We sell to plumbers and heating fitters, and they keep asking for one hand tube cutter that does the whole job: a square cut with no swarf left in the pipe, then the burr off the inside without reaching for a second tool. It has to take copper tube to EN 1057 from 6 to 35 mm outside, walls up to 1.2 mm, and brass and aluminium tube of the same sizes. They also cut off old 1/2 inch SAE flares, and don't want to lose more than 6 mm of tube doing it.

It will live in a bag with plaster dust and offcuts, get knocked about, and be used with wet hands. Keep it under 320 g. With the deburring edge put away, so that it can't stab anyone, it should fit a 180 x 75 x 45 mm pouch. Pipes run close to walls, so I'd like every size to swing within 120 mm of the tube's centre, but not at the price of a tool that dies in the bag. Somebody will wind it up with all the strength of one hand, say 3 N m; it mustn't break, and the setting mustn't back off. Whatever does the cutting will wear out, so a spare should travel on the tool and go in on site with nothing but a screwdriver.

Plan on 50,000 a year at a factory cost of 8 euros or less. We're a normal hand tool maker: between our own shop and firms nearby we can get pressing, forging, moulding, machining, die casting, wire work, heat treatment, grinding, plating and painting, and we buy standard parts from the catalogue.

The designer's answer:

**Holding 6 and 35 mm tube in one jaw**

No swarf means no saw, so a sharp wheel rolls a groove round the tube and deepens it lap by lap. The tube needs two more contacts opposite the wheel. A plain V would do, but it drags on the tube at full feed force, so I use two rollers, 12 mm across with their centres 13 mm apart.

That spacing sets the stroke. A 6 mm tube sits with its centre 6.2 mm ahead of the rollers' line, a 35 mm tube 22.6 mm ahead. With an 18.5 mm wheel, the axle has to move 30.9 mm between first touch on the two sizes, plus 1.2 mm for the wall. I give it 34 mm. At the closed end the wheel still clears the rollers by 2.5 mm.

Each roller has a groove 3 mm wide and 2 mm deep, from 1.5 to 4.5 mm beside the cutting plane. A flare lies in both grooves, so at most 4.5 mm of tube is lost.

**Pushing the wheel without baring the thread**

The simple feed is a screw through the frame that travels with its knob. It would give a shorter tool on small tube. On 35 mm tube, though, it pulls about 31 mm of greased thread out of the body, into the plaster dust, with the knob on the end to catch every knock. The brief puts survival ahead of swing, so my spindle stays put lengthwise and drives a flat slide inside a barrel. The thread stays covered at every setting.

The thread is M8 x 1.25, left-handed, so a clockwise turn closes the jaw. With greased friction of 0.12, 3 N m gives 3000 / (3.6 tan 11.1° + 0.12 x 5.5) = about 2200 N at the wheel. I assume 500 N for a normal cut, which takes about 0.7 N m. The lead angle is 3.2 degrees against a friction angle near 8, so the setting holds.

The slide is die-cast zinc, 14 x 9.5 mm, with a fork for the wheel, a window for the spindle and a nut at the tail. At full closing 9 mm of full thread is still engaged. The two bars beside the window carry 2200 N at about 45 MPa. Slide and guide are both milled, because play steers the wheel: 0.06 mm of height over 14 mm of width could roll it enough to lead π x 22 x 0.06/14 = 0.3 mm a lap on 22 mm tube. The cutting drag should press the slide flat on one face, which a trial cut has to confirm.

The thrust goes through the spindle's 14 mm collar and a steel washer into a flanged sintered bush. The spindle is cold-headed boron steel with a rolled thread, which suits 50,000 a year better than turning a 14 mm collar from bar.

**A frame that opens along the cut**

A one-piece frame would need a deep guide, a recess for a collar wider than the bore behind it, and a long sloping track for the deburrer, all cored or bored from the ends. I split the frame on the cutting plane instead. Everything lies in one half and the other closes over it. The cutting force lies in the seam, so it doesn't pull the halves apart.

The halves are die castings with 2 degrees of draft outside and 1 to 3 on most cores. Zinc is out on mass: I estimate the frame at 130 g in aluminium, and zinc would add nearly 190 g. Magnesium would save about 45 g that the limit doesn't ask for, so the cost target decides for aluminium A380. Only the guide, bush seat, neck and holes are machined.

Two sunk M4 screws, one from each side, hold the halves. A steel ring pressed 0.05 mm tight over the neck shuts them on the bush. This narrows the bush's bore, so I grind the spindle's journal to 7.95 mm.

Bought 4 x 20 mm hardened dowels carry the rollers. On 6 mm tube the contacts are steeply inclined, and each takes 2200 / (2 x 0.69) = 1600 N. That is 800 / (4 x 3.2) = 62 MPa on each seat.

**The wheel and its spare**

The wheel is ground bearing steel with a 5 mm bore. Its axle has a flatted head held in a slot of the slide, so one M3 screw comes out without a spanner on the other side.

The spare sits on the spindle's end, in a well in the knob that covers its edge. The knob is glass-filled nylon, 40 mm across to stay within the pouch, with flutes for wet fingers. It is pressed on a knurl, so it stays on when the spare is taken out. Its seat is only 9 mm long, and six ribs in the skirt run 0.3 to 0.45 mm clear of the neck to take a knock.

**Getting at the burr**

A folding triangular reamer would have to be over 32 mm wide to reach the burr in 35 mm tube. A cranked swivel blade follows any rim, and it fits in a spine 14.4 mm wide. It is 3.2 mm wire, bent soft and then hardened and ground, which is cheap to make.

An acetal carrier slides it 21 mm out of the head. A thumb pad on a moulded spring arm locks it at both ends, and a moulded finger snaps into the blade's shank, so a blunt blade pulls out by hand.

**Putting it together**

Pins go into the far half, then the rollers. Wheel, axle and axle screw go into the slide, followed by spindle, washer and bush. This unit and the carrier are laid in, the near half closes on two pegs, and the screws are driven. Then come the neck ring, knob, spare wheel with its screw, and the blade.

**Verdicts**

- Tube 6 to 35 mm, wall 1.2 mm: met. The axle has 1.2 mm to spare at the open end, and 0.8 mm after cutting through 6 mm tube.
- Square, chipless cut: to be tested in copper, brass and aluminium, for the slide's play above all.
- Flare loss under 6 mm: met, 4.5 mm.
- Inside burr: to be tested, first on the smallest bores.
- Mass under 320 g: I aimed for 255 g and estimate about 280 g; to be weighed.
- Pouch: met, about 152 x 63 x 40 mm.
- Blade put away: missed, unless it hangs down as it is drawn in. The head's mouth is a narrow slot, and a blade turned sideways won't enter. Turned up, it goes in with its tip standing about 7 mm out of the head, so the slot must be closed on top, to let the blade in only when it hangs down. The finger must also hold a blocked blade against the thumb's push, or the carrier slides home without it and leaves the edge outside. I still have to work out a finger that holds so firmly and yet lets a blunt blade be pulled out by hand.
- Swing within 120 mm: missed below about 28 mm tube. Slide, spindle, bush, knob hub and spare end 92 mm behind the axle's datum, so it is 132 mm on 6 mm tube, 123 on 22 and 116 on 35. That is the price of the covered thread and the spare. Moving the spare would save 8 mm and still leave 124 on 6 mm tube, so I have to ask the buyer whether 132 will do.
- 3 N m without breaking: to be tested. I estimate 85 MPa in the throat and about 145 at the rim of the upper pin's seat, close to the jaw's edge, against a yield of 160. That margin is thin, and the model's load case puts only 1100 N on each roller, not the 1600 N of 6 mm tube. The seat must be worked out at 1600 N, and the jaw thickened round it if the stress passes the yield.
- Setting holds: met by the thread's angles.
- Spare on board: met. Changed with nothing but a screwdriver: met. An M4 screw on the spare would take a larger cross recess than the axle's M3, and the driver two bits, so both are M3, with one size of recess. The 5.6 mm head still can't pass the wheel's 5 mm bore.
- Dust, knocks, wet hands: to be tested. The thread is covered but not sealed.
- 8 euros: not costed. Every piece and the assembly must be priced at 50,000 a year. Aluminium, near-net castings, a headed spindle, a wire blade and catalogue pins, bush and screws serve it.

Two casting and moulding risks remain. The knob is 6 mm thick at the root of its skirt and may sink, and the block behind the barrel's mouth may be porous. It seals nothing, but it holds a screw's thread. First samples of both must be cut open, and the thick places cored out if they are unsound.

The model that follows doesn't have point 1 yet. Both points, the costing, and the sums and tests above hold up its release. The brief puts survival before swing, but only the buyer can accept the miss.

1. Redraw the head and the blade's finger, and draw the blade in from every angle.
2. Get the buyer's answer on swing.

design.py (build123d, millimetres) builds the pieces and their assembly, and ends with product, the parts list, where each made piece names the folder of its shop programs. Its other words: bodies: what moves as one, the first standing still; joins: how the copies of a body hold; joints: a tree, each at 0 in the pose drawn; after: joints that move first; holds_by: the pair that keeps a setting, or hand, or load; stops: copies that meet at the end of a range; couples: gears, screws, belts and cables; order: each copy with the way it comes from, and how far; show: about six seconds of the product at work; stands: false if it is held, hung or bolted down; limbs: a latch, tab or flap that bends as part of its piece; yearly: how many are made in a year; spec: the ratings, loads, sizes and flows of such a product; tolerances: datums, sizes and fits that matter, by piece.

FILE: design.py
"""Hand tube cutter for 6 to 35 mm tube, with a sliding deburrer.

Halves and slide are drawn in side view: x along the barrel from the wheel's axle,
y up to the spine, z out of the seam. Round pieces are drawn along z.
"""
import math
from functools import cache

from build123d import *


DRAFT, CORE_DRAFT, CAST_STOCK = 2, 3, 0.3

# Frame. Outlines are corners (x, y, radius)
HALF_W, FACE_TAPER, SPINE_HALF_W = 13.5, 1, 7.2  # the side face narrows from the barrel's end to the jaw
EDGE_R, CREASE_R, BLEND_R, ROOT_R = 1.5, 2.5, 14, 2
JAW_X, JAW_BOTTOM = -59.5, -12.6
SPINE_SLOPE, SPINE_Y = 11.5, 36  # the spine's height over the axle
BARREL_X, BARREL_END, BARREL_H = 1.8, 49, 29
HEAD_Y, SHOULDER_Y = (SPINE_Y - x * math.tan(math.radians(SPINE_SLOPE)) for x in (JAW_X, 3))
FRAME = [(JAW_X, JAW_BOTTOM, 13.5), (-39.8, JAW_BOTTOM, 5), (-39.8, -4.4, 4), (-45.8, 0, 2), (-41.2, 3.6, 3),
         (-36.8, 28.2, 17.8), (BARREL_X, 9.6, 1), (BARREL_X, -16, 0), (42.5, -16, 0), (42.5, 7, 5), (35, 16, 12),
         (3, SHOULDER_Y, 15), (JAW_X, HEAD_Y, 23)]
FLANK = [(-100, -38, 15), (-53.5, 23.6, 4), (-21, 23.6, 24), (100, -6, 15), (100, 70, 15), (-140, 70, 15)]
LAND_H, LAND_INSET, LAND_TOP = 0.5, 2.2, 8  # a raised land round the barrel's mouth
PANEL_X, PANEL_L, PANEL_H, PANEL_DEPTH = 25, 39.5, 9.6, 0.5
NECK_D, NECK_STEP, NECK_END, NECK_R = 23, 65.5, 74.5, 1
RING_D, RING_BORE, RING_L, RING_CHAMFER = 22, 20, 8.8, 0.4
RING_SEAT_D = RING_BORE + 0.05  # milled; the ring is pressed on, and shuts the halves on the bush

# Screws, ISO 7045: diameter, length, head diameter, head height
M4, M3_LONG, M3 = (4, 16, 8, 3.1), (3, 10, 5.6, 2.4), (3, 6, 5.6, 2.4)  # both wheels' screws are M3, for one driver
SCREW_AT = {1: (-43, 18), -1: (8, 14.2)}  # by the side of the head, 1 near and -1 far
SCREW_SEAT, SCREW_SINK_D, SCREW_HOLE_D, SINK_CHAMFER = 8.6, 8.6, 4.5, 0.5
M4_PITCH, M4_CORE, TAP_DEPTH, TAP_DRILL_DEPTH = 0.7, 3.3, 9.1, 10.2
PEGS, PEG_D, PEG_L, PEG_PLAY = [(-55.5, 0), (26, 16.5)], 3, 4.5, 0.3  # they enter first; the roller pins and the bush locate

# Rollers, on dowel pins ISO 8734
ROLLER_D, ROLLER_L, ROLLER_CHAMFER = 12, 13, 0.4
ROLLERS = [(-45.5, 6.5), (-45.5, -6.5)]
FLARE_Z, FLARE_W, FLARE_D, FLARE_R = 1.5, 3, 8, 0.5  # groove for a 1/2 inch flare, SAE J533
PIN_D, PIN_L, PIN_SEAT_Z = 4, 20, 9.9
ROLLER_BORE = PIN_D + 0.05
PIN_SEAT_D = {1: PIN_D + 0.02, -1: PIN_D - 0.02}  # a slip fit in the near half, a press fit in the far one
PIN_DRILL_D, PIN_DRILL_Z = PIN_D - 0.2, PIN_SEAT_Z + 0.5  # room for the reamer and for the ends of a long pin
JAW_ROOM = [(-56.5, 13.4, 2), (-56.5, -4, 0.6), (-64, -5, 1), (-64, -16, 1), (-34, -16, 1), (-34, 13.4, 1)]
JAW_ROOM_DEPTH = ROLLER_L / 2 + 0.2
WALL, BAYS = 2.4, [(14.8, 25.5), (28.5, 36), (39, 46)]  # the ribs between the barrel's bays guide the slide
CORINGS = [([(-56.5, 15.5, 1.5), (-48.5, 15.5, 1.5), (-48.5, 21, 1.5), (-56.5, 22, 1.5)], 8.5),  # outline and depth
           ([(-37.5, 16.3, 1.4), (-30, 21.4, 1.4), (-41.8, 24.4, 1.4)], 8),
           ([(-20, 22.6, 1.3), (3, 11.8, 1.4), (3, 17.8, 1.4)], 8.5),
           ([(14.8, 6, 1.5), (21.6, 6, 1.5), (21.6, 21, 1.5), (14.8, 25, 1.5)], 4.8),
           ([(15.4, 1, 1.5), (21, 1, 1.5), (21, 15, 1.5), (15.4, 16.5, 1.5)], 9.5)]

# Cutting wheel and its axle
WHEEL_D, WHEEL_BORE, HUB_D, HUB_W = 18.5, 5, 9, 5
DISC_D, DISC_W, BEVEL_D, EDGE_W = 12, 1.6, 14.6, 0.06
AXLE_D, AXLE_CHAMFER = 4.97, 0.2
AXLE_HEAD_D, AXLE_FLATS, AXLE_HEAD_H = 7.5, 5.85, 1.5
KEY_W, KEY_END, KEY_FLOOR = 6, 2.5, -6  # a slot in the far cheek keeps the axle's head from turning
M3_CORE, AXLE_TAP_DEPTH, AXLE_DRILL_DEPTH = 2.5, 7, 8
AXLE_SINK_Z, AXLE_SINK_D = 6.1, 6
AXLE_L = AXLE_SINK_Z - KEY_FLOOR + 0.1  # the screw seats on the axle's end, and does not squeeze the fork

# Slide, and its guide in the barrel
SLIDE_W, SLIDE_H, SLIDE_NOSE, SLIDE_TAIL = 14, 9.5, -4.2, 58
SLIDE_DRAFT, SLIDE_EDGE_R, FLANK_STOCK = 1.5, 0.9, 0.5
GUIDE_W, GUIDE_H, GUIDE_END = SLIDE_W + 0.1, SLIDE_H + 0.06, BAYS[-1][0] + 1  # slide and guide are both milled
FORK_W, FORK_ROOT = HUB_W + 0.05, 9.75
WINDOW_X, WINDOW_W = 11.5, 8.5  # room for the spindle
NUT_X, NUT_W, NUT_H, NUT_MOUTH = 43, 10.4, 14.5, 2.2  # its shoulders stop the closing; its mouth clears the thread's end
OPEN, CLOSE = 5, 29  # travel each way: takes tube of 6 to 35 mm, EN 1057
WHEEL_SLOT_W, WHEEL_SLOT_H = 4.8, 21

# Spindle
THREAD_D, PITCH, THREAD_CORE = 8, 1.25, 6.8  # M8, left-handed
SPINDLE_TIP, COLLAR_D, COLLAR_T, JOURNAL_D = WINDOW_X + OPEN + 0.4, 14, 2.5, 7.95  # the journal is ground to 8 d7, as seat and neck ring close the bush's bore
DRIVE_D, DRIVE_L, END_PLAY = 7.5, 9, 0.4  # straight knurl, pitch 0.8; its crests, 7.9 across, pass the bush and cut into the knob
SPINDLE_END = NECK_END + END_PLAY + DRIVE_L
SHIM_D, SHIM_T = 14, 1  # DIN 988
BUSH_D, BUSH_L, FLANGE_D, FLANGE_T = 12, 8, 16, 2  # sintered bush, ISO 2795, sold 0.03 oversize, so that its seat grips it
COLLAR_SEAT = SLIDE_TAIL + OPEN + COLLAR_T  # the collar stops the opening
FLANGE_SEAT = COLLAR_SEAT + SHIM_T + FLANGE_T
TIP_Z, THREAD_END_Z, END_Z = SPINDLE_TIP - COLLAR_SEAT, -COLLAR_T - 1.5 * PITCH, SPINDLE_END - COLLAR_SEAT
BLANK_D, SPINDLE_TAP_DEPTH, SPINDLE_DRILL_DEPTH = THREAD_D - 0.65 * PITCH, 11.5, 13

# Knob, drawn from its mouth
KNOB_X, KNOB_L, KNOB_CREST, KNOB_TURN = BARREL_END + END_PLAY + 0.3, 42.3, 30.3, 11
KNOB_MOUTH_R, KNOB_WAIST_R, KNOB_R, KNOB_END_R = 15.4, 18.6, 20, 19.2
FLUTES, FLUTE_R, FLUTE_DEPTHS = 24, 4.5, (0.4, 0.75, 0.85)
SCALLOPS, SCALLOP_R, SCALLOP_DEPTH, SCALLOP_TILT = 12, 14, 0.35, 12
SKIRT_BORE, CUP_BORE, KNOB_WALL, KNOB_HUB_D, KNOB_RIBS = 28, 31, 2.8, 13, 6
KNOB_DRAFT, KNOB_FILLET = 0.6, 1.2
STEADY_BORE, STEADY_W, STEADY_START = NECK_D + 0.9, 1.8, 2  # ribs in the skirt run just clear of the neck, and pass a knock on to it
GUARD_BORE, GUARD_WALL = WHEEL_D + 0.8, 1.8  # a well that covers the spare wheel's edge
KNOB_FLOOR = NECK_END + END_PLAY - KNOB_X
SPARE_SEAT = KNOB_FLOOR + DRIVE_L  # the screw clamps the spare wheel on the spindle's end

# Deburrer, drawn from the carrier's nose: x back along the spine, y up
NOSE_X, TRACK_DEPTH, STOW, TRACK_PLAY = -58.3, 11, 21, 0.15
NOSE_Y = SPINE_Y - NOSE_X * math.tan(math.radians(SPINE_SLOPE)) - TRACK_DEPTH / math.cos(math.radians(SPINE_SLOPE))
TRACK = Location((NOSE_X, NOSE_Y), -SPINE_SLOPE)
MOUTH, MOUTH_W = [(-12, -11.2, 5), (14, -11.2, 6), (19, -3, 6), (14, 22, 5), (-12, 22, 5)], 8.6
CARRIER_D, KEEL_W, KEEL_Y = 9, 3.6, -6.6
CARRIER_L, KEEL_L, BEAM_Y, BEAM_T = 50, 31, -0.2, 1.6  # a T-beam runs back under the pad to the round tail
PAD_X, PAD_L, PAD_W, PAD_H, PAD_TEETH, PAD_DISH = 28.3, 15.6, 6, 3.2, 15, 1.5
PAD_FRONT, PAD_REAR = PAD_X - PAD_L / 2, PAD_X + PAD_L / 2
ARM_ROOT, ARM_Y, ARM_T, ARM_W = 46, 1.7, 2.2, 4.4  # the spring that carries the pad
PAD_PRESS = 4.2  # degrees; about 6 N of the thumb bend the arm so far and free the lugs
LUG_X, LUG_L, LUG_H, LUG_W, LUG_CATCH = 23, 2.5, 1.8, 10.4, 1.2  # square lugs on the pad lock the carrier at both ends
BLADE_D, BLADE_BORE, BLADE_BEND_R, BLADE_CHAMFER = 3.2, 3.5, 5, 0.8
BORE_L, BLADE_END, GROOVE_X, GROOVE_W, GROOVE_D = 10.5, 14.9, 12.35, 0.9, 2.3
FINGER_ROOT, FINGER_Y, FINGER_T, FINGER_GAP, BARB_H = 18.5, -1.9, 1.2, 1, 0.68  # snaps into the groove; the blade pulls out by hand
BLADE_LEGS, BLADE_BENDS = (BLADE_END + 3.6, 10.3, 8), (52, -45)
BLADE_EDGE, BLADE_FACE, BLADE_RELIEF = (1.45, 0.6), 5, 60  # the edge's place in the wire's section, and the slopes that meet there

UP = (Align.CENTER, Align.CENTER, Align.MIN)


def outline(corners):
    with BuildSketch() as sketch:
        Polygon(*[corner[:2] for corner in corners], align=None)
        for x, y, radius in corners:
            if radius:
                fillet(sketch.vertices().sort_by_distance((x, y, 0))[0], radius)
    return sketch.sketch


def oblong(x0, x1, y0, y1, radius=0):
    return outline([(x0, y0, radius), (x1, y0, radius), (x1, y1, radius), (x0, y1, radius)])


def pocket(sketch, depth, floor_r=0.0, taper=CORE_DRAFT):
    """A drafted prism on z = 0 with a rounded far edge."""
    with BuildPart() as prism:
        extrude(sketch, depth, dir=(0, 0, 1))
        if taper:
            draft(prism.faces().sort_by(Axis.Z)[1:-1], Plane.XY, taper)
        if floor_r:
            fillet(prism.faces().sort_by(Axis.Z)[-1].edges(), floor_r)
    return prism.part


def taper_pin(d, length, taper=CORE_DRAFT):
    return Solid.make_cone(d / 2, d / 2 - length * math.tan(math.radians(taper)), length)


def turned(profile):
    """A round body from its (radius, z) corners."""
    with BuildPart() as body:
        with BuildSketch(Plane.XZ):
            Polygon(*profile, align=None)
        revolve()
    return body.part


def half_round(steps):
    """Half of a round body along x, from its (x, diameter) corners."""
    with BuildPart() as body:
        with BuildSketch():
            Polygon((steps[0][0], 0), *[(x, d / 2) for x, d in steps], (steps[-1][0], 0), align=None)
        revolve(axis=Axis.X, revolution_arc=180)
    return body.part


def cast_round(x0, x1, d, taper=DRAFT):
    """Half of a cylinder along x, its ends drafted."""
    return half_round([(x0, d), (x1, d)]) & pocket(oblong(x0, x1, -d, d), d / 2 + 1, taper=taper)


def both_ways(half):
    return half + mirror(half, Plane.XY, mode=Mode.PRIVATE)


def edge_near(body, point):
    return body.edges().sort_by_distance(point)[0]


def tapered(body):
    """Leans a body in toward the jaw, and keeps what lies outside the seam."""
    return body.rotate(Axis((BARREL_END, 0, 0), (0, -1, 0)), FACE_TAPER).split(Plane.XY)


def barrel(x0, x1, inset=0.0):
    with BuildPart() as body:
        with BuildSketch(Plane.YZ.offset(x0)):
            SlotOverall(BARREL_H - 2 * inset, 2 * (HALF_W - inset))
        extrude(amount=x1 - x0)
    return tapered(body.part)


@cache
def frame_outside():
    """Jaw, spine, barrel and neck of one half, solid."""
    plate = tapered(pocket(oblong(JAW_X - 2, BARREL_END, -BARREL_H, HEAD_Y), HALF_W, taper=0))
    flank = mirror(pocket(outline(FLANK), 2 * BLEND_R, BLEND_R, taper=0), Plane.XY, mode=Mode.PRIVATE)
    belly = pocket(oblong(BARREL_X - 4, BARREL_END - 1, -BARREL_H, 0), BARREL_H, taper=0) - barrel(BARREL_X - 5, BARREL_END)
    with BuildPart() as panel:
        with BuildSketch(Plane.XY.offset(HALF_W - 3)), Locations((PANEL_X, 0)):
            SlotOverall(PANEL_L, PANEL_H)
        extrude(amount=4)
        add(barrel(BARREL_X, BARREL_END, PANEL_DEPTH), mode=Mode.SUBTRACT)
    with BuildPart() as frame:
        add(plate)
        add(Pos(Z=SPINE_HALF_W + 2 * BLEND_R) * flank, mode=Mode.SUBTRACT)  # hollow blend up to the narrow spine
        fillet(edge_near(frame, (*FLANK[2][:2], HALF_W)), CREASE_R)
        add(pocket(outline(FRAME), HALF_W + 1, taper=DRAFT), mode=Mode.INTERSECT)
        add(belly, mode=Mode.SUBTRACT)
        fillet(edge_near(frame, (JAW_X, 10, HALF_W)), EDGE_R)  # runs right round the frame
        add(barrel(BARREL_END / 2, BARREL_END))
        add(barrel(BARREL_X - 2, BARREL_X + 2, LAND_INSET) & pocket(oblong(BARREL_X - LAND_H, BARREL_END, -BARREL_H, LAND_TOP), HALF_W, taper=DRAFT))
        add(panel.part, mode=Mode.SUBTRACT)
        fillet(edge_near(frame, (38.5, 11.5, 8.3)), ROOT_R)  # where the spine runs into the barrel
        add(cast_round(BARREL_END - 2, NECK_STEP, NECK_D))
        fillet(edge_near(frame, (BARREL_END, 0, NECK_D / 2)), NECK_R)
        add(cast_round(NECK_STEP - 2, NECK_END, RING_BORE + 2 * CAST_STOCK))
    return frame.part


def bay(x0, x1):
    room = pocket(oblong(x0, x1, -BARREL_H, BARREL_H), HALF_W) & barrel(BARREL_X, BARREL_END, WALL)
    return room.solid().fillet(0.8, [edge_near(room, (x, 0, HALF_W)) for x in (x0, x1)])


@cache
def frame_room():
    """All that the core takes out of a half."""
    guide_y, relief_y = GUIDE_H / 2 - CAST_STOCK, GUIDE_H / 2 + CAST_STOCK
    mouth, tail_room = BARREL_X - 4.8, SLIDE_TAIL + OPEN + 0.7
    lug_top, lug_room = ARM_Y + LUG_H, LUG_L + 2 * TRACK_PLAY
    with BuildPart() as track:
        add(pocket(outline(MOUTH), MOUTH_W / 2, 3.4, 8))
        add(cast_round(-5, CARRIER_L + STOW + 0.3, CARRIER_D + 2 * TRACK_PLAY))
        add(pocket(oblong(PAD_FRONT - 0.9, PAD_REAR + STOW + 0.3, 0, 2 * TRACK_DEPTH), PAD_W / 2 + TRACK_PLAY, taper=DRAFT))
        add(pocket(oblong(10, KEEL_L + STOW + 3, KEEL_Y - TRACK_PLAY, 0), KEEL_W / 2 + TRACK_PLAY, 0.5, DRAFT))
        for x, length, top in ((LUG_X, lug_room + STOW, lug_top - LUG_CATCH), (LUG_X, lug_room, lug_top), (LUG_X + STOW, lug_room, lug_top)):
            add(pocket(oblong(x, x + length, BEAM_Y - 0.6, top + TRACK_PLAY), LUG_W / 2 + 0.3, taper=1))  # the lugs' groove and its two notches
    with BuildPart() as room:
        add(pocket(outline(JAW_ROOM), JAW_ROOM_DEPTH, 0.5))
        add([pocket(outline(corners), depth, 0.8) for corners, depth in CORINGS])
        with Locations(*PEGS):
            Cone(PEG_D / 2 + 1.6, PEG_D / 2 + 2.2, HALF_W, align=UP, mode=Mode.SUBTRACT)
        add(TRACK * track.part)
        add(pocket(oblong(mouth, GUIDE_END, -guide_y, guide_y), GUIDE_W / 2 - CAST_STOCK, taper=SLIDE_DRAFT))
        add(pocket(oblong(GUIDE_END, tail_room, -relief_y, relief_y), GUIDE_W / 2 + CAST_STOCK, taper=SLIDE_DRAFT))
        add(pocket(oblong(mouth, OPEN + AXLE_HEAD_D / 2 + 1, -AXLE_SINK_D / 2 - 0.6, AXLE_SINK_D / 2 + 0.6, 1), AXLE_SINK_Z + M3[3] + 0.6))
        add(pocket(oblong(mouth, OPEN + WHEEL_D / 2 + 2, -WHEEL_SLOT_H / 2, WHEEL_SLOT_H / 2, 1), WHEEL_SLOT_W / 2))
        add(pocket(oblong(NUT_X - CLOSE - 0.2, tail_room, -NUT_H / 2 - 0.6, NUT_H / 2 + 0.6), NUT_W / 2 + 0.4, taper=DRAFT))
        add([bay(x0, x1) for x0, x1 in BAYS])
        add(cast_round(COLLAR_SEAT - COLLAR_T - END_PLAY - 0.6, FLANGE_SEAT - 1, COLLAR_D + 0.6))
        add(cast_round(FLANGE_SEAT - FLANGE_T - 0.2, FLANGE_SEAT + 0.06, FLANGE_D + 0.3, 0.6))
        add(cast_round(FLANGE_SEAT - 1, NECK_END + 1, BUSH_D - 0.6))
    return room.part


def screw_sink(side):
    """Counterbore with a chamfered rim and through hole, cored from outside."""
    lean, r = math.tan(math.radians(CORE_DRAFT)), SCREW_SINK_D / 2
    face = HALF_W - (BARREL_END - SCREW_AT[side][0]) * math.tan(math.radians(FACE_TAPER))
    return Pos(SCREW_AT[side]) * turned([(0, 0), (SCREW_HOLE_D / 2, 0), (SCREW_HOLE_D / 2 + SCREW_SEAT * lean, SCREW_SEAT), (r - 0.1, SCREW_SEAT),
                                         (r, face - SINK_CHAMFER), (r + 2 * SINK_CHAMFER, face + SINK_CHAMFER), (0, face + SINK_CHAMFER)])


def seam_cores(side):
    """Cored lead for the tapped hole, and in the near half the holes for the pegs."""
    holes = [Pos(at) * taper_pin(PEG_D + PEG_PLAY, PEG_L + 0.4) for at in PEGS if side > 0]
    return [Pos(SCREW_AT[-side]) * taper_pin(M4_CORE - 0.3, TAP_DEPTH - 1), *holes]


def pegs(side):
    return [Pos(at) * Rot(X=180) * taper_pin(PEG_D, PEG_L) for at in PEGS if side < 0]


def on_side(body, side):
    return body if side > 0 else mirror(body, Plane.XY, mode=Mode.PRIVATE)


def make_half(side):
    with BuildPart() as half:
        add(frame_outside())
        add([frame_room(), screw_sink(side), *seam_cores(side)], mode=Mode.SUBTRACT)
        if side < 0:
            add(pegs(side))
        add(half_round([(FLANGE_SEAT - 1, BUSH_D), (NECK_END + 1, BUSH_D)]), mode=Mode.SUBTRACT)
        with BuildSketch(Plane.YZ.offset(NECK_STEP)):
            Circle(NECK_D)
            Circle(RING_SEAT_D / 2, mode=Mode.SUBTRACT)
        extrude(amount=NECK_END - NECK_STEP, mode=Mode.SUBTRACT)
        with Locations((GUIDE_END, 0)):
            Box(GUIDE_END, GUIDE_H, GUIDE_W / 2, align=(Align.MAX, Align.CENTER, Align.MIN), mode=Mode.SUBTRACT)
        with Locations(*ROLLERS):
            Cylinder(PIN_SEAT_D[side] / 2, PIN_SEAT_Z, align=UP, mode=Mode.SUBTRACT)
            Cylinder(PIN_DRILL_D / 2, PIN_DRILL_Z, align=UP, mode=Mode.SUBTRACT)
        with Locations(SCREW_AT[-side]):
            Cylinder(M4[0] / 2, TAP_DEPTH, align=UP, mode=Mode.SUBTRACT)
            Cylinder(M4_CORE / 2, TAP_DRILL_DEPTH, align=UP, mode=Mode.SUBTRACT)
    return on_side(half.part, side)


def make_near_half():
    return make_half(1)


def make_far_half():
    return make_half(-1)


@cache
def slide_casting():
    """The slide as cast, parted at mid height, with stock on the faces that run."""
    side, nut_side, nut_x = SLIDE_W / 2 + FLANK_STOCK, NUT_W / 2 + FLANK_STOCK, NUT_X - FLANK_STOCK
    with BuildPart() as half:
        add(pocket(outline([(SLIDE_NOSE, -side, 2.5), (SLIDE_TAIL, -side, 1.6), (SLIDE_TAIL, side, 1.6), (SLIDE_NOSE, side, 2.5)]),
                   SLIDE_H / 2 + CAST_STOCK, SLIDE_EDGE_R, SLIDE_DRAFT))
        add(pocket(oblong(nut_x, SLIDE_TAIL, -nut_side, nut_side), NUT_H / 2, taper=SLIDE_DRAFT))
        for x0, x1, width in ((WINDOW_X, nut_x, WINDOW_W), (SLIDE_NOSE - 3, FORK_ROOT - 0.6, FORK_W - 1)):
            add(pocket(oblong(x0, x1, -width / 2, width / 2, 0.5), NUT_H, taper=-CORE_DRAFT), mode=Mode.SUBTRACT)
    return Rot(X=90) * both_ways(half.part)


def slide_cores():
    """Side cores: the lead for the feed thread, and the sink of the axle's screw."""
    lean, top = (SLIDE_TAIL - NUT_X) * math.tan(math.radians(1)), SLIDE_W / 2 + FLANK_STOCK
    nut = turned([(0, NUT_X - 1), (THREAD_CORE / 2 - 0.15 - lean, NUT_X - 1), (THREAD_CORE / 2 - 0.15, SLIDE_TAIL - NUT_MOUTH),
                  (THREAD_D / 2 + 0.15, SLIDE_TAIL - NUT_MOUTH), (THREAD_D / 2 + 0.2, SLIDE_TAIL), (0, SLIDE_TAIL)])
    sink = turned([(0, AXLE_SINK_Z), (AXLE_SINK_D / 2, AXLE_SINK_Z), (AXLE_SINK_D / 2 + 0.05, top), (0, top)])
    return [Rot(Y=90) * nut, sink]

def make_slide():
    with BuildPart() as slide:
        Box(3 * SLIDE_TAIL, SLIDE_H, SLIDE_W)
        with Locations((NUT_X, 0)):
            Box(SLIDE_TAIL, NUT_H + 1, NUT_W, align=(Align.MIN, Align.CENTER, Align.CENTER))
        add(slide_casting(), mode=Mode.INTERSECT)
        add(slide_cores(), mode=Mode.SUBTRACT)
        with Locations((FORK_ROOT, 0)):
            Box(WHEEL_D, WHEEL_D, FORK_W, align=(Align.MAX, Align.CENTER, Align.CENTER), mode=Mode.SUBTRACT)
        Hole(WHEEL_BORE / 2)
        with BuildSketch(Plane.XY.offset(KEY_FLOOR)):
            SlotCenterPoint((SLIDE_NOSE, 0), (KEY_END, 0), KEY_W)
        extrude(amount=-SLIDE_W, mode=Mode.SUBTRACT)
        with Locations(Plane.YZ.offset(NUT_X - 1)):
            Cylinder(THREAD_D / 2, SLIDE_TAIL - NUT_X + 1, align=UP, mode=Mode.SUBTRACT)
    return slide.part

def wheel_profile(stock=0.0):
    """(radius, z) on one side, from bore to edge; stock lies on the faces that are ground."""
    return [(WHEEL_BORE / 2 - stock, HUB_W / 2 + stock), (HUB_D / 2, HUB_W / 2 + stock), (DISC_D / 2, DISC_W / 2 + stock),
            (BEVEL_D / 2, DISC_W / 2 + stock), (WHEEL_D / 2 + stock / 2, EDGE_W / 2 + stock)]


def make_cutting_wheel():
    return turned(wheel_profile() + [(r, -z) for r, z in reversed(wheel_profile())])


def make_axle():
    with BuildPart() as axle:
        Cylinder(AXLE_D / 2, AXLE_L, align=UP)
        chamfer(axle.edges().sort_by(Axis.Z)[-1], AXLE_CHAMFER)
        with BuildSketch():
            Circle(AXLE_HEAD_D / 2)
            Rectangle(AXLE_HEAD_D + 1, AXLE_FLATS, mode=Mode.INTERSECT)
        extrude(amount=-AXLE_HEAD_H)
        with Locations((0, 0, AXLE_L)):
            Hole(M3[0] / 2, AXLE_TAP_DEPTH)
            Hole(M3_CORE / 2, AXLE_DRILL_DEPTH)
    return axle.part


def make_roller():
    with BuildPart() as roller:
        Cylinder(ROLLER_D / 2, ROLLER_L)
        chamfer(roller.edges().filter_by(GeomType.CIRCLE), ROLLER_CHAMFER)
        with BuildSketch(Plane.XZ):
            add(oblong(FLARE_D / 2, ROLLER_D, FLARE_Z, FLARE_Z + FLARE_W, FLARE_R))
        revolve(mode=Mode.SUBTRACT)
        Hole(ROLLER_BORE / 2)
    return roller.part


def spindle_profile(thread_d=THREAD_D, journal_d=JOURNAL_D):
    """(radius, z) from the tip, with z = 0 on the collar's thrust face."""
    return [(0, TIP_Z), (thread_d / 2 - 0.5, TIP_Z), (thread_d / 2, TIP_Z + 0.8), (thread_d / 2, THREAD_END_Z), (BLANK_D / 2, THREAD_END_Z + 0.1),
            (BLANK_D / 2, -COLLAR_T), (COLLAR_D / 2, -COLLAR_T), (COLLAR_D / 2, 0), (journal_d / 2, 0), (journal_d / 2, END_Z - DRIVE_L),
            (DRIVE_D / 2, END_Z - DRIVE_L), (DRIVE_D / 2, END_Z - 0.8), (DRIVE_D / 2 - 0.3, END_Z), (0, END_Z)]


def make_spindle():
    with BuildPart() as spindle:
        add(turned(spindle_profile()))
        with Locations((0, 0, END_Z)):
            Hole(M3[0] / 2, SPINDLE_TAP_DEPTH)
            Hole(M3_CORE / 2, SPINDLE_DRILL_DEPTH)
    return spindle.part


def make_neck_ring():
    with BuildPart() as ring:
        Cylinder(RING_D / 2, RING_L, align=UP)
        Hole(RING_BORE / 2)
        chamfer(edge_near(ring, (0, 0, 0)), RING_CHAMFER)
    return ring.part


@cache
def knob_outside():
    ridge = [(KNOB_MOUTH_R, 0), (KNOB_WAIST_R, KNOB_CREST / 2), (KNOB_R, KNOB_CREST)]
    with BuildPart() as flute:
        with BuildLine(Plane.XZ):
            ThreePointArc(*[(r + FLUTE_R - depth, z) for (r, z), depth in zip(ridge, FLUTE_DEPTHS)])
        path = flute.pending_edges[0]
        with BuildSketch(Plane(path @ 1, z_dir=path % 1)):
            Circle(FLUTE_R)
        revolve(axis=Axis(path.arc_center, (0, 1, 0)), revolution_arc=20)
        split(bisect_by=Plane.XY.offset(KNOB_CREST), keep=Keep.BOTTOM)
    with BuildPart() as scallop:
        for radius, depth, tilt in ((SCALLOP_R, SCALLOP_DEPTH, SCALLOP_TILT), (FLUTE_R, FLUTE_DEPTHS[-1] + 0.02, DRAFT)):
            with Locations(Location((KNOB_R + radius / math.cos(math.radians(tilt)) - depth, 0, KNOB_CREST), (0, -tilt, 0))):
                Cylinder(radius, KNOB_L)
        split(bisect_by=Plane.XY.offset(KNOB_CREST))
    with BuildPart() as knob:
        with BuildSketch(Plane.XZ) as section:
            with BuildLine():
                ThreePointArc(*ridge)
                RadiusArc(ridge[-1], (KNOB_END_R, KNOB_L), -130)
                Polyline((KNOB_END_R, KNOB_L), (0, KNOB_L), (0, 0), ridge[0])
            make_face()
            fillet(section.vertices().sort_by_distance((KNOB_END_R, KNOB_L, 0))[0], 2.4)
        revolve()
        with PolarLocations(0, FLUTES):
            add(flute.part, mode=Mode.SUBTRACT)
        with PolarLocations(0, SCALLOPS, 180 / SCALLOPS):
            add(scallop.part, mode=Mode.SUBTRACT)
    return knob.part


@cache
def knob_rooms():
    """The skirt with its steady ribs, and the cup with the well for the spare wheel."""
    cup_floor = KNOB_FLOOR + KNOB_WALL
    guard_h = SPARE_SEAT + HUB_W - cup_floor
    bore = taper_pin(DRIVE_D, DRIVE_L / 2, KNOB_DRAFT)  # cored from both ends, and tightest in the middle
    with BuildPart() as skirt:
        add(pocket(Face(Wire.make_circle(SKIRT_BORE / 2)), KNOB_FLOOR, KNOB_FILLET, KNOB_DRAFT))
        add(Pos(Z=KNOB_FLOOR) * bore)
        steady = pocket(oblong(STEADY_BORE / 2, SKIRT_BORE, -STEADY_W / 2, STEADY_W / 2), KNOB_FLOOR - STEADY_START, taper=-KNOB_DRAFT)
        with PolarLocations(0, KNOB_RIBS, 180 / KNOB_RIBS):
            add(Pos(Z=STEADY_START) * steady, mode=Mode.SUBTRACT)
    with BuildPart() as cup:
        add(Pos(Z=KNOB_L) * Rot(X=180) * pocket(Face(Wire.make_circle(CUP_BORE / 2)), KNOB_L - cup_floor, KNOB_FILLET, 1))
        add(Pos(Z=cup_floor) * taper_pin(KNOB_HUB_D, SPARE_SEAT - cup_floor, 1), mode=Mode.SUBTRACT)
        add(Pos(Z=SPARE_SEAT) * Rot(X=180) * bore)
        guard = taper_pin(GUARD_BORE + 2 * GUARD_WALL + 0.4, guard_h, 1) - taper_pin(GUARD_BORE, guard_h, -1)
        add(Pos(Z=cup_floor) * guard, mode=Mode.SUBTRACT)
        with PolarLocations(0, KNOB_RIBS, 180 / KNOB_RIBS):
            add(Pos(Z=cup_floor) * pocket(oblong(KNOB_HUB_D / 2 - 1, CUP_BORE / 2 + 1, -0.9, 0.9), SPARE_SEAT - cup_floor - 1.5, taper=1), mode=Mode.SUBTRACT)
    return skirt.part, cup.part


def make_knob():
    with BuildPart() as knob:
        add(knob_outside())
        add(list(knob_rooms()), mode=Mode.SUBTRACT)
    return knob.part


def blade_bore():
    return Rot(Y=90) * taper_pin(BLADE_BORE, BORE_L + 0.5, 0.55)


def thumb_pad():
    """Half of the serrated pad, with its lug and its spring arm."""
    pad_r = (PAD_L ** 2 / 4 + PAD_H ** 2) / (2 * PAD_H)
    centre, arc = (PAD_X, TRACK_DEPTH + PAD_H - pad_r), math.degrees(math.asin(PAD_L / 2 / pad_r))
    with BuildSketch() as face:
        with Locations(centre):
            Circle(pad_r)
            with PolarLocations(pad_r, PAD_TEETH, 90 - arc + arc / PAD_TEETH, 2 * arc):
                Rectangle(0.5, 0.5, rotation=45, mode=Mode.SUBTRACT)
        Polygon((PAD_FRONT, ARM_Y + 1.8), (LUG_X, ARM_Y), (PAD_REAR, ARM_Y), (PAD_REAR, 2 * TRACK_DEPTH), (PAD_FRONT, 2 * TRACK_DEPTH), align=None, mode=Mode.INTERSECT)
    with BuildSketch() as dish:
        with Locations(centre):
            Circle(pad_r - 1.3)
        add(oblong(PAD_FRONT + 1.6, PAD_REAR - 1.6, ARM_Y + ARM_T + 0.4, 2 * TRACK_DEPTH), mode=Mode.INTERSECT)
    with BuildPart() as pad:
        add(pocket(face.sketch, PAD_W / 2, taper=1))
        extrude(Pos(Z=PAD_W / 2) * dish.sketch, -PAD_DISH, mode=Mode.SUBTRACT)
        add(pocket(oblong(LUG_X, LUG_X + LUG_L, ARM_Y, ARM_Y + LUG_H), LUG_W / 2, taper=1))
        add(pocket(oblong(PAD_REAR - 1, ARM_ROOT + 1, ARM_Y, ARM_Y + ARM_T), ARM_W / 2, taper=1))
    return pad.part


def make_carrier():
    r, wall_x, cut_x, finger_under = CARRIER_D / 2, BLADE_END + 0.1, PAD_FRONT - 1.2, FINGER_Y - FINGER_T
    keel = [(0.3, BEAM_Y, 0), (0.3, KEEL_Y, 1.5), (KEEL_L, KEEL_Y, 2), (KEEL_L + 3, 0.5 - r, 0), (KEEL_L + 3, BEAM_Y, 0)]
    pad_room = [(cut_x, r + 1, 0), (cut_x, ARM_Y - 0.3, 1), (LUG_X - 0.6, BEAM_Y, 2), (ARM_ROOT, BEAM_Y, 0.6), (ARM_ROOT, r + 1, 0)]
    window = [(BORE_L, -FINGER_Y, 0.3), (wall_x, -FINGER_Y, 0.8), (wall_x, FINGER_Y + FINGER_GAP, 0), (FINGER_ROOT, FINGER_Y + FINGER_GAP, 0.4),
              (FINGER_ROOT, finger_under - FINGER_GAP, 0.4), (BORE_L, finger_under - FINGER_GAP, 0.4)]
    finger = [(BORE_L + FINGER_GAP, finger_under, 0), (FINGER_ROOT + 1, finger_under, 0), (FINGER_ROOT + 1, FINGER_Y, 0), (GROOVE_X + 0.25 + BARB_H, FINGER_Y, 0),
              (GROOVE_X + 0.25, FINGER_Y + BARB_H, 0), (GROOVE_X - 0.25, FINGER_Y + BARB_H, 0), (BORE_L + FINGER_GAP, FINGER_Y + 0.2, 0)]
    with BuildPart() as half:
        add(half_round([(0, CARRIER_D - 1.6), (2, CARRIER_D), (CARRIER_L - 0.8, CARRIER_D), (CARRIER_L, CARRIER_D - 1.6)]))
        add(Pos(Z=KEEL_W / 2) * pocket(oblong(BORE_L, ARM_ROOT, -r - 1, BEAM_Y - BEAM_T, 0.6), r, taper=-1), mode=Mode.SUBTRACT)
        add(pocket(outline(keel), KEEL_W / 2, taper=DRAFT))
        add([pocket(outline(corners), r, taper=-1) for corners in (pad_room, window)], mode=Mode.SUBTRACT)
        add([pocket(outline(finger), KEEL_W / 2, taper=1), thumb_pad()])
    with BuildPart() as carrier:
        add(both_ways(half.part))
        add(blade_bore(), mode=Mode.SUBTRACT)
    return carrier.part


def blade_groove():
    """(radius, x) of the groove in the shank; its flanks lie at 45 degrees."""
    depth = (BLADE_D - GROOVE_D) / 2
    return [(BLADE_D / 2, GROOVE_X - GROOVE_W / 2 - depth), (GROOVE_D / 2, GROOVE_X - GROOVE_W / 2),
            (GROOVE_D / 2, GROOVE_X + GROOVE_W / 2), (BLADE_D / 2, GROOVE_X + GROOVE_W / 2 + depth)]


def blade_corners():
    """Corners of the blade's centre line, from the shank's end to the tip."""
    points, heading = [Vector(BLADE_END, 0)], 180
    for leg, bend in zip(BLADE_LEGS, (*BLADE_BENDS, 0)):
        points.append(points[-1] + Vector(leg, 0).rotate(Axis.Z, heading))
        heading += bend
    return points


def blade_edge_line():
    """The centre line from the first bend to beyond the tip, along which face and relief are ground."""
    _, knee, throat, tip = blade_corners()
    return FilletPolyline(knee + (throat - knee).normalized() * 2.6, throat, tip + (tip - throat).normalized(),
                          radius=BLADE_BEND_R, mode=Mode.PRIVATE).wire()


def make_blade():
    end, knee, throat, tip = blade_corners()
    ball, line = tip - (tip - throat).normalized() * BLADE_D / 2, blade_edge_line()
    across = Plane(line @ 0, x_dir=(line % 0).rotate(Axis.Z, -90), z_dir=-(line % 0))
    with BuildPart() as blade:
        with BuildLine():
            FilletPolyline(end, knee, throat, ball, radius=BLADE_BEND_R)
        with BuildSketch(Plane.YZ.offset(BLADE_END)):
            Circle(BLADE_D / 2)
        sweep()
        chamfer(blade.faces().sort_by(Axis.X)[-1].edges(), BLADE_CHAMFER)
        with BuildSketch(Plane(ball, x_dir=(0, 0, 1), z_dir=tip - ball)):
            Circle(BLADE_D / 2)
            split(bisect_by=Plane.YZ)
        revolve(axis=Axis(ball, (tip - ball).rotate(Axis.Z, 90)), revolution_arc=180)
        add(Rot(Y=90) * turned([*blade_groove(), (BLADE_D, GROOVE_X)]), mode=Mode.SUBTRACT)
        with BuildSketch(across):  # face and relief meet in the cutting edge
            Rectangle(4.6, 4.6)
            face, relief = (Vector(*BLADE_EDGE) - Vector(8, 0).rotate(Axis.Z, angle) for angle in (BLADE_FACE, BLADE_RELIEF))
            Polygon(BLADE_EDGE, face, relief, align=None, mode=Mode.SUBTRACT)
        sweep(path=line, mode=Mode.SUBTRACT)
    return blade.part


def make_screw(d, length, head_d, head_h):
    with BuildPart() as screw:
        Cylinder(head_d / 2, head_h, align=UP)
        fillet(screw.edges().sort_by(Axis.Z)[-1], 0.4 * head_h)
        Cylinder(d / 2, length, align=(Align.CENTER, Align.CENTER, Align.MAX))
        with BuildSketch(Plane.XZ):  # cross recess
            Polygon((-0.55 * d, head_h), (-0.15 * d, 0.3 * head_h), (0.15 * d, 0.3 * head_h), (0.55 * d, head_h), align=None)
        wing = extrude(amount=0.12 * d, both=True, mode=Mode.SUBTRACT)
        add(Rot(Z=90) * wing, mode=Mode.SUBTRACT)
    return screw.part


def make_roller_pin():
    with BuildPart() as pin:
        Cylinder(PIN_D / 2, PIN_L, align=UP)
        fillet(pin.edges().sort_by(Axis.Z)[-1], 0.4)
        chamfer(pin.edges().sort_by(Axis.Z)[0], 0.63, 0.17, reference=pin.faces().filter_by(GeomType.CYLINDER)[0])
    return pin.part


def make_bush():
    with BuildPart() as bush:
        with Locations((0, 0, FLANGE_T - BUSH_L)):
            Cylinder(BUSH_D / 2, BUSH_L, align=UP)
        Cylinder(FLANGE_D / 2, FLANGE_T, align=UP)
        Hole(THREAD_D / 2)
        rims = bush.edges().filter_by(GeomType.CIRCLE).group_by(Axis.Z)
        chamfer(rims[0] + rims[-1], 0.4)
    return bush.part


def make_thrust_washer():
    with BuildPart() as washer:
        Cylinder(SHIM_D / 2, SHIM_T, align=UP)
        Hole(THREAD_D / 2 + 0.03)
    return washer.part


AXIS_Z = KNOB_R
SIDE = Pos(Z=AXIS_Z) * Rot(X=90)
DEBURRER = SIDE * TRACK


def on_axis(x):
    return Pos(x, 0, AXIS_Z) * Rot(0, 90, 0) * Rot(Z=KNOB_TURN)


if __name__ == "__main__":
    wheel, roller, pin, screw = make_cutting_wheel(), make_roller(), make_roller_pin(), make_screw(*M4)
    assembly = Compound(children=[
        SIDE * make_far_half(),  # Far half-1
        SIDE * make_near_half(),  # Near half-1
        SIDE * Pos(*SCREW_AT[1], SCREW_SEAT) * screw,  # Screw-1
        SIDE * Pos(*SCREW_AT[-1], -SCREW_SEAT) * Rot(X=180) * screw,  # Screw-2
        *[SIDE * Pos(*at, -PIN_L / 2) * pin for at in ROLLERS],  # Roller pin
        *[SIDE * Pos(at) * roller for at in ROLLERS],  # Roller
        SIDE * make_slide(),  # Slide-1
        SIDE * wheel,  # Cutting wheel-1
        SIDE * Pos(Z=KEY_FLOOR) * make_axle(),  # Axle-1
        SIDE * Pos(Z=KEY_FLOOR + AXLE_L) * make_screw(*M3),  # Axle screw-1
        on_axis(COLLAR_SEAT) * make_spindle(),  # Spindle-1
        on_axis(COLLAR_SEAT) * make_thrust_washer(),  # Thrust washer-1
        on_axis(FLANGE_SEAT) * Rot(X=180) * make_bush(),  # Bush-1
        on_axis(NECK_STEP) * make_neck_ring(),  # Neck ring-1
        on_axis(KNOB_X) * make_knob(),  # Knob-1
        on_axis(KNOB_X + SPARE_SEAT + HUB_W / 2) * wheel,  # Cutting wheel-2
        on_axis(KNOB_X + SPARE_SEAT + HUB_W) * make_screw(*M3_LONG),  # Knob screw-1
        DEBURRER * make_carrier(),  # Carrier-1
        DEBURRER * make_blade(),  # Blade-1
    ])

BACK = list(Vector(1, 0, 0).rotate(Axis.Y, SPINE_SLOPE))
FRONT = [-v for v in BACK]
NEAR, REAR = [0, -1, 0], [1, 0, 0]
TURN = 360 / PITCH  # degrees of the knob for 1 mm of feed
RED, BLACK_STEEL = "#b81a10 paint", "blackened steel"

product = {
    "name": "Tube cutter 6-35 mm",
    "yearly": 50000,
    "pieces": {
        "Far half": {"folder": "far_half", "material": "aluminium A380", "finish": RED},
        "Near half": {"folder": "near_half", "material": "aluminium A380", "finish": RED},
        "Slide": {"folder": "slide", "material": "zinc", "finish": "black paint",
                  "threads": [{"male": False, "d": THREAD_D, "pitch": PITCH, "from": [SLIDE_TAIL - NUT_MOUTH, 0, 0], "to": [NUT_X, 0, 0]}]},
        "Spindle": {"folder": "spindle", "material": "bolt steel 23MnB4", "finish": BLACK_STEEL,
                    "threads": [{"male": True, "d": THREAD_D, "pitch": PITCH, "from": [0, 0, TIP_Z], "to": [0, 0, THREAD_END_Z]}]},
        "Cutting wheel": {"folder": "cutting_wheel", "material": "bearing steel 100Cr6", "finish": BLACK_STEEL},
        "Roller": {"folder": "roller", "material": "bearing steel 100Cr6", "finish": BLACK_STEEL},
        "Axle": {"folder": "axle", "material": "case-hardening steel 16MnCr5", "finish": BLACK_STEEL},
        "Neck ring": {"folder": "neck_ring", "material": "structural steel S355", "finish": BLACK_STEEL},
        "Knob": {"folder": "knob", "material": "PA6-GF30", "finish": "black plastic"},
        "Carrier": {"folder": "carrier", "material": "acetal (POM)", "finish": "black plastic"},
        "Blade": {"folder": "blade", "material": "tool steel O1", "finish": "steel"},
        "Screw": {"bought": "ISO7045 M4x16", "finish": BLACK_STEEL},
        "Knob screw": {"bought": "ISO7045 M3x10", "finish": BLACK_STEEL},
        "Axle screw": {"bought": "ISO7045 M3x6", "finish": BLACK_STEEL},
        "Roller pin": {"bought": "hardened dowel pin 4 m6 x 20, steel, ISO 8734", "material": "hardened steel, 60 HRC", "finish": "ground steel", "grams": 1.97},
        "Bush": {"bought": "flanged sintered bush 8 x 12 x 8, flange 16 x 2", "material": "sintered bronze SINT-A50, oil-soaked", "finish": "bronze", "grams": 4.5},
        "Thrust washer": {"bought": "shim ring 8 x 14 x 1, steel, DIN 988", "material": "steel strip, cold rolled", "finish": "steel", "grams": 0.8},
    },
    "bodies": {
        "frame": ["Far half-1", "Near half-1"],
        "knob": ["Knob-1", "Spindle-1", "Cutting wheel-2", "Knob screw-1"],
        "slide": ["Slide-1", "Axle-1", "Axle screw-1"],
        "wheel": ["Cutting wheel-1"],
        "upper roller": ["Roller-1"],
        "lower roller": ["Roller-2"],
        "carrier": ["Carrier-1"],
        "blade": ["Blade-1"],
    },
    "joins": [["Roller pin-1", "Far half-1", "press"], ["Roller pin-2", "Far half-1", "press"], ["Knob-1", "Spindle-1", "press"],
              ["Neck ring-1", "Far half-1", "press"], ["Neck ring-1", "Near half-1", "press"]],
    "joints": [
        {"name": "knob", "type": "hinge", "on": "frame", "moves": "knob", "at": [NECK_END, 0, AXIS_Z], "axis": [-1, 0, 0], "range": [-OPEN * TURN, CLOSE * TURN]},
        {"name": "feed", "type": "slide", "on": "frame", "moves": "slide", "at": [0, 0, AXIS_Z], "axis": [-1, 0, 0], "range": [-OPEN, CLOSE]},
        {"name": "wheel", "type": "hinge", "on": "slide", "moves": "wheel", "at": [0, 0, AXIS_Z], "axis": NEAR},
        *[{"name": name, "type": "hinge", "on": "frame", "moves": name, "at": [x, 0, AXIS_Z + y], "axis": NEAR}
          for name, (x, y) in zip(("upper roller", "lower roller"), ROLLERS)],
        {"name": "stow", "type": "slide", "on": "frame", "moves": "carrier", "at": list(DEBURRER.position), "axis": BACK, "range": [0, STOW],  # with the blade hanging down
         "after": {"pad": PAD_PRESS}, "holds_by": ["pad", "Far half-1"]},  # notches and end walls lie in both halves, here and under stops
        {"name": "swivel", "type": "hinge", "on": "carrier", "moves": "blade", "at": list(DEBURRER.position), "axis": BACK},
    ],
    "limbs": [{"name": "pad", "of": "Carrier-1", "at": list((DEBURRER * Pos(ARM_ROOT, ARM_Y + ARM_T / 2)).position), "axis": NEAR, "range": [0, PAD_PRESS],
               "box": [[PAD_FRONT - 0.2, ARM_Y - 0.2, -LUG_W], [ARM_ROOT, TRACK_DEPTH + PAD_H + 1, LUG_W]]},
              {"name": "finger", "of": "Carrier-1", "at": list((DEBURRER * Pos(FINGER_ROOT, FINGER_Y - FINGER_T / 2)).position), "axis": NEAR, "range": [0, 4],
               "box": [[BORE_L + 0.5, FINGER_Y - FINGER_T - 0.2, -KEEL_W / 2 - 0.1], [FINGER_ROOT, FINGER_Y + BARB_H + 0.1, KEEL_W / 2 + 0.1]]}],
    "couples": [{"follows": "feed", "drive": "knob", "ratio": 1 / TURN, "left": True, "between": ["Slide-1", "Spindle-1"]}],  # greased, self-locking

    "stops": [{"joint": "feed", "at": -OPEN, "between": ["Slide-1", "Spindle-1"]},
              {"joint": "feed", "at": CLOSE, "between": ["Slide-1", "Far half-1"]},
              {"joint": "stow", "at": 0, "between": ["pad", "Far half-1"]},
              {"joint": "stow", "at": STOW, "between": ["Carrier-1", "Far half-1"]}],

    "order": [
        {"put": ["Far half-1"]},
        {"put": ["Roller pin-1", "Roller pin-2"], "from": NEAR, "travel": 30},
        {"put": ["Roller-1", "Roller-2"], "from": NEAR, "travel": 30},
        {"group": "feed", "steps": [
            {"put": ["Slide-1"]},
            {"put": ["Cutting wheel-1"], "from": [-1, 0, 0], "travel": 20},
            {"put": ["Axle-1"], "from": [0, 1, 0], "travel": 15},
            {"put": ["Axle screw-1"], "from": NEAR, "travel": 10},
            {"put": ["Spindle-1"], "from": REAR, "travel": 45},
            {"put": ["Thrust washer-1"], "from": REAR, "travel": 25},
            {"put": ["Bush-1"], "from": REAR, "travel": 25}]},
        {"put": ["@feed"], "from": NEAR, "travel": 25},
        {"put": ["Carrier-1"], "from": NEAR, "travel": 20},
        {"put": ["Near half-1"], "from": NEAR, "travel": 25},
        {"put": ["Screw-1"], "from": NEAR, "travel": 22},
        {"put": ["Screw-2"], "from": [0, 1, 0], "travel": 22},
        {"put": ["Neck ring-1"], "from": REAR, "travel": 22},
        {"put": ["Knob-1"], "from": REAR, "travel": 36},
        {"put": ["Cutting wheel-2"], "from": REAR, "travel": 15},
        {"put": ["Knob screw-1"], "from": REAR, "travel": 22},
        {"put": ["Blade-1"], "from": FRONT, "travel": 20},
    ],
    "show": [
        {"move": {"swivel": 360}, "seconds": 0.9},
        {"move": {"pad": PAD_PRESS}, "seconds": 0.2},
        {"move": {"stow": STOW}, "seconds": 0.6},
        {"move": {"pad": 0}, "seconds": 0.2},
        {"move": {"knob": 20 * TURN}, "seconds": 1.8},
        {"move": {"knob": 21.25 * TURN, "wheel": 720, "upper roller": 1110, "lower roller": 1110}, "seconds": 1.3, "steady": True},
        {"move": {"knob": 0, "pad": PAD_PRESS}, "seconds": 1},
        {"move": {"stow": 0}, "seconds": 0.5},
        {"move": {"pad": 0}, "seconds": 0.2},
    ],
    "stands": False,
    "tolerances": {"Slide": {"datums": [[FORK_ROOT, SLIDE_H / 2, NUT_W / 2], [FORK_ROOT, SLIDE_H / 4, SLIDE_W / 2], [0, 0, NUT_W / 2]],
                             "features": [{"at": [FORK_ROOT, -SLIDE_H / 2, NUT_W / 2], "place": 0.02},  # the lower flat, milled with the slide seated on the upper
                                          {"at": [FORK_ROOT, SLIDE_H / 4, -SLIDE_W / 2], "place": 0.05}]}},  # the far flank, with the step between its two cuts
    "spec": {"grams": 255, "size": [None, 40, None],
             "work": [{"drive": "knob", "by": "hand", "out": "feed", "travel": OPEN + CLOSE, "newtons": 500}],
             "loads": [{"on": "Cutting wheel-1", "newtons": 2200, "way": REAR}, {"joint": "knob", "newton_metres": 3},  # a hand's full torque
                       *[{"on": roller, "newtons": 1100, "way": [-1, 0, 0]} for roller in ("Roller-1", "Roller-2")],
                       {"on": "Blade-1", "newtons": 20, "way": [0, 0, 1]}, {"on": "Blade-1", "newtons": 50, "way": BACK}]},
}
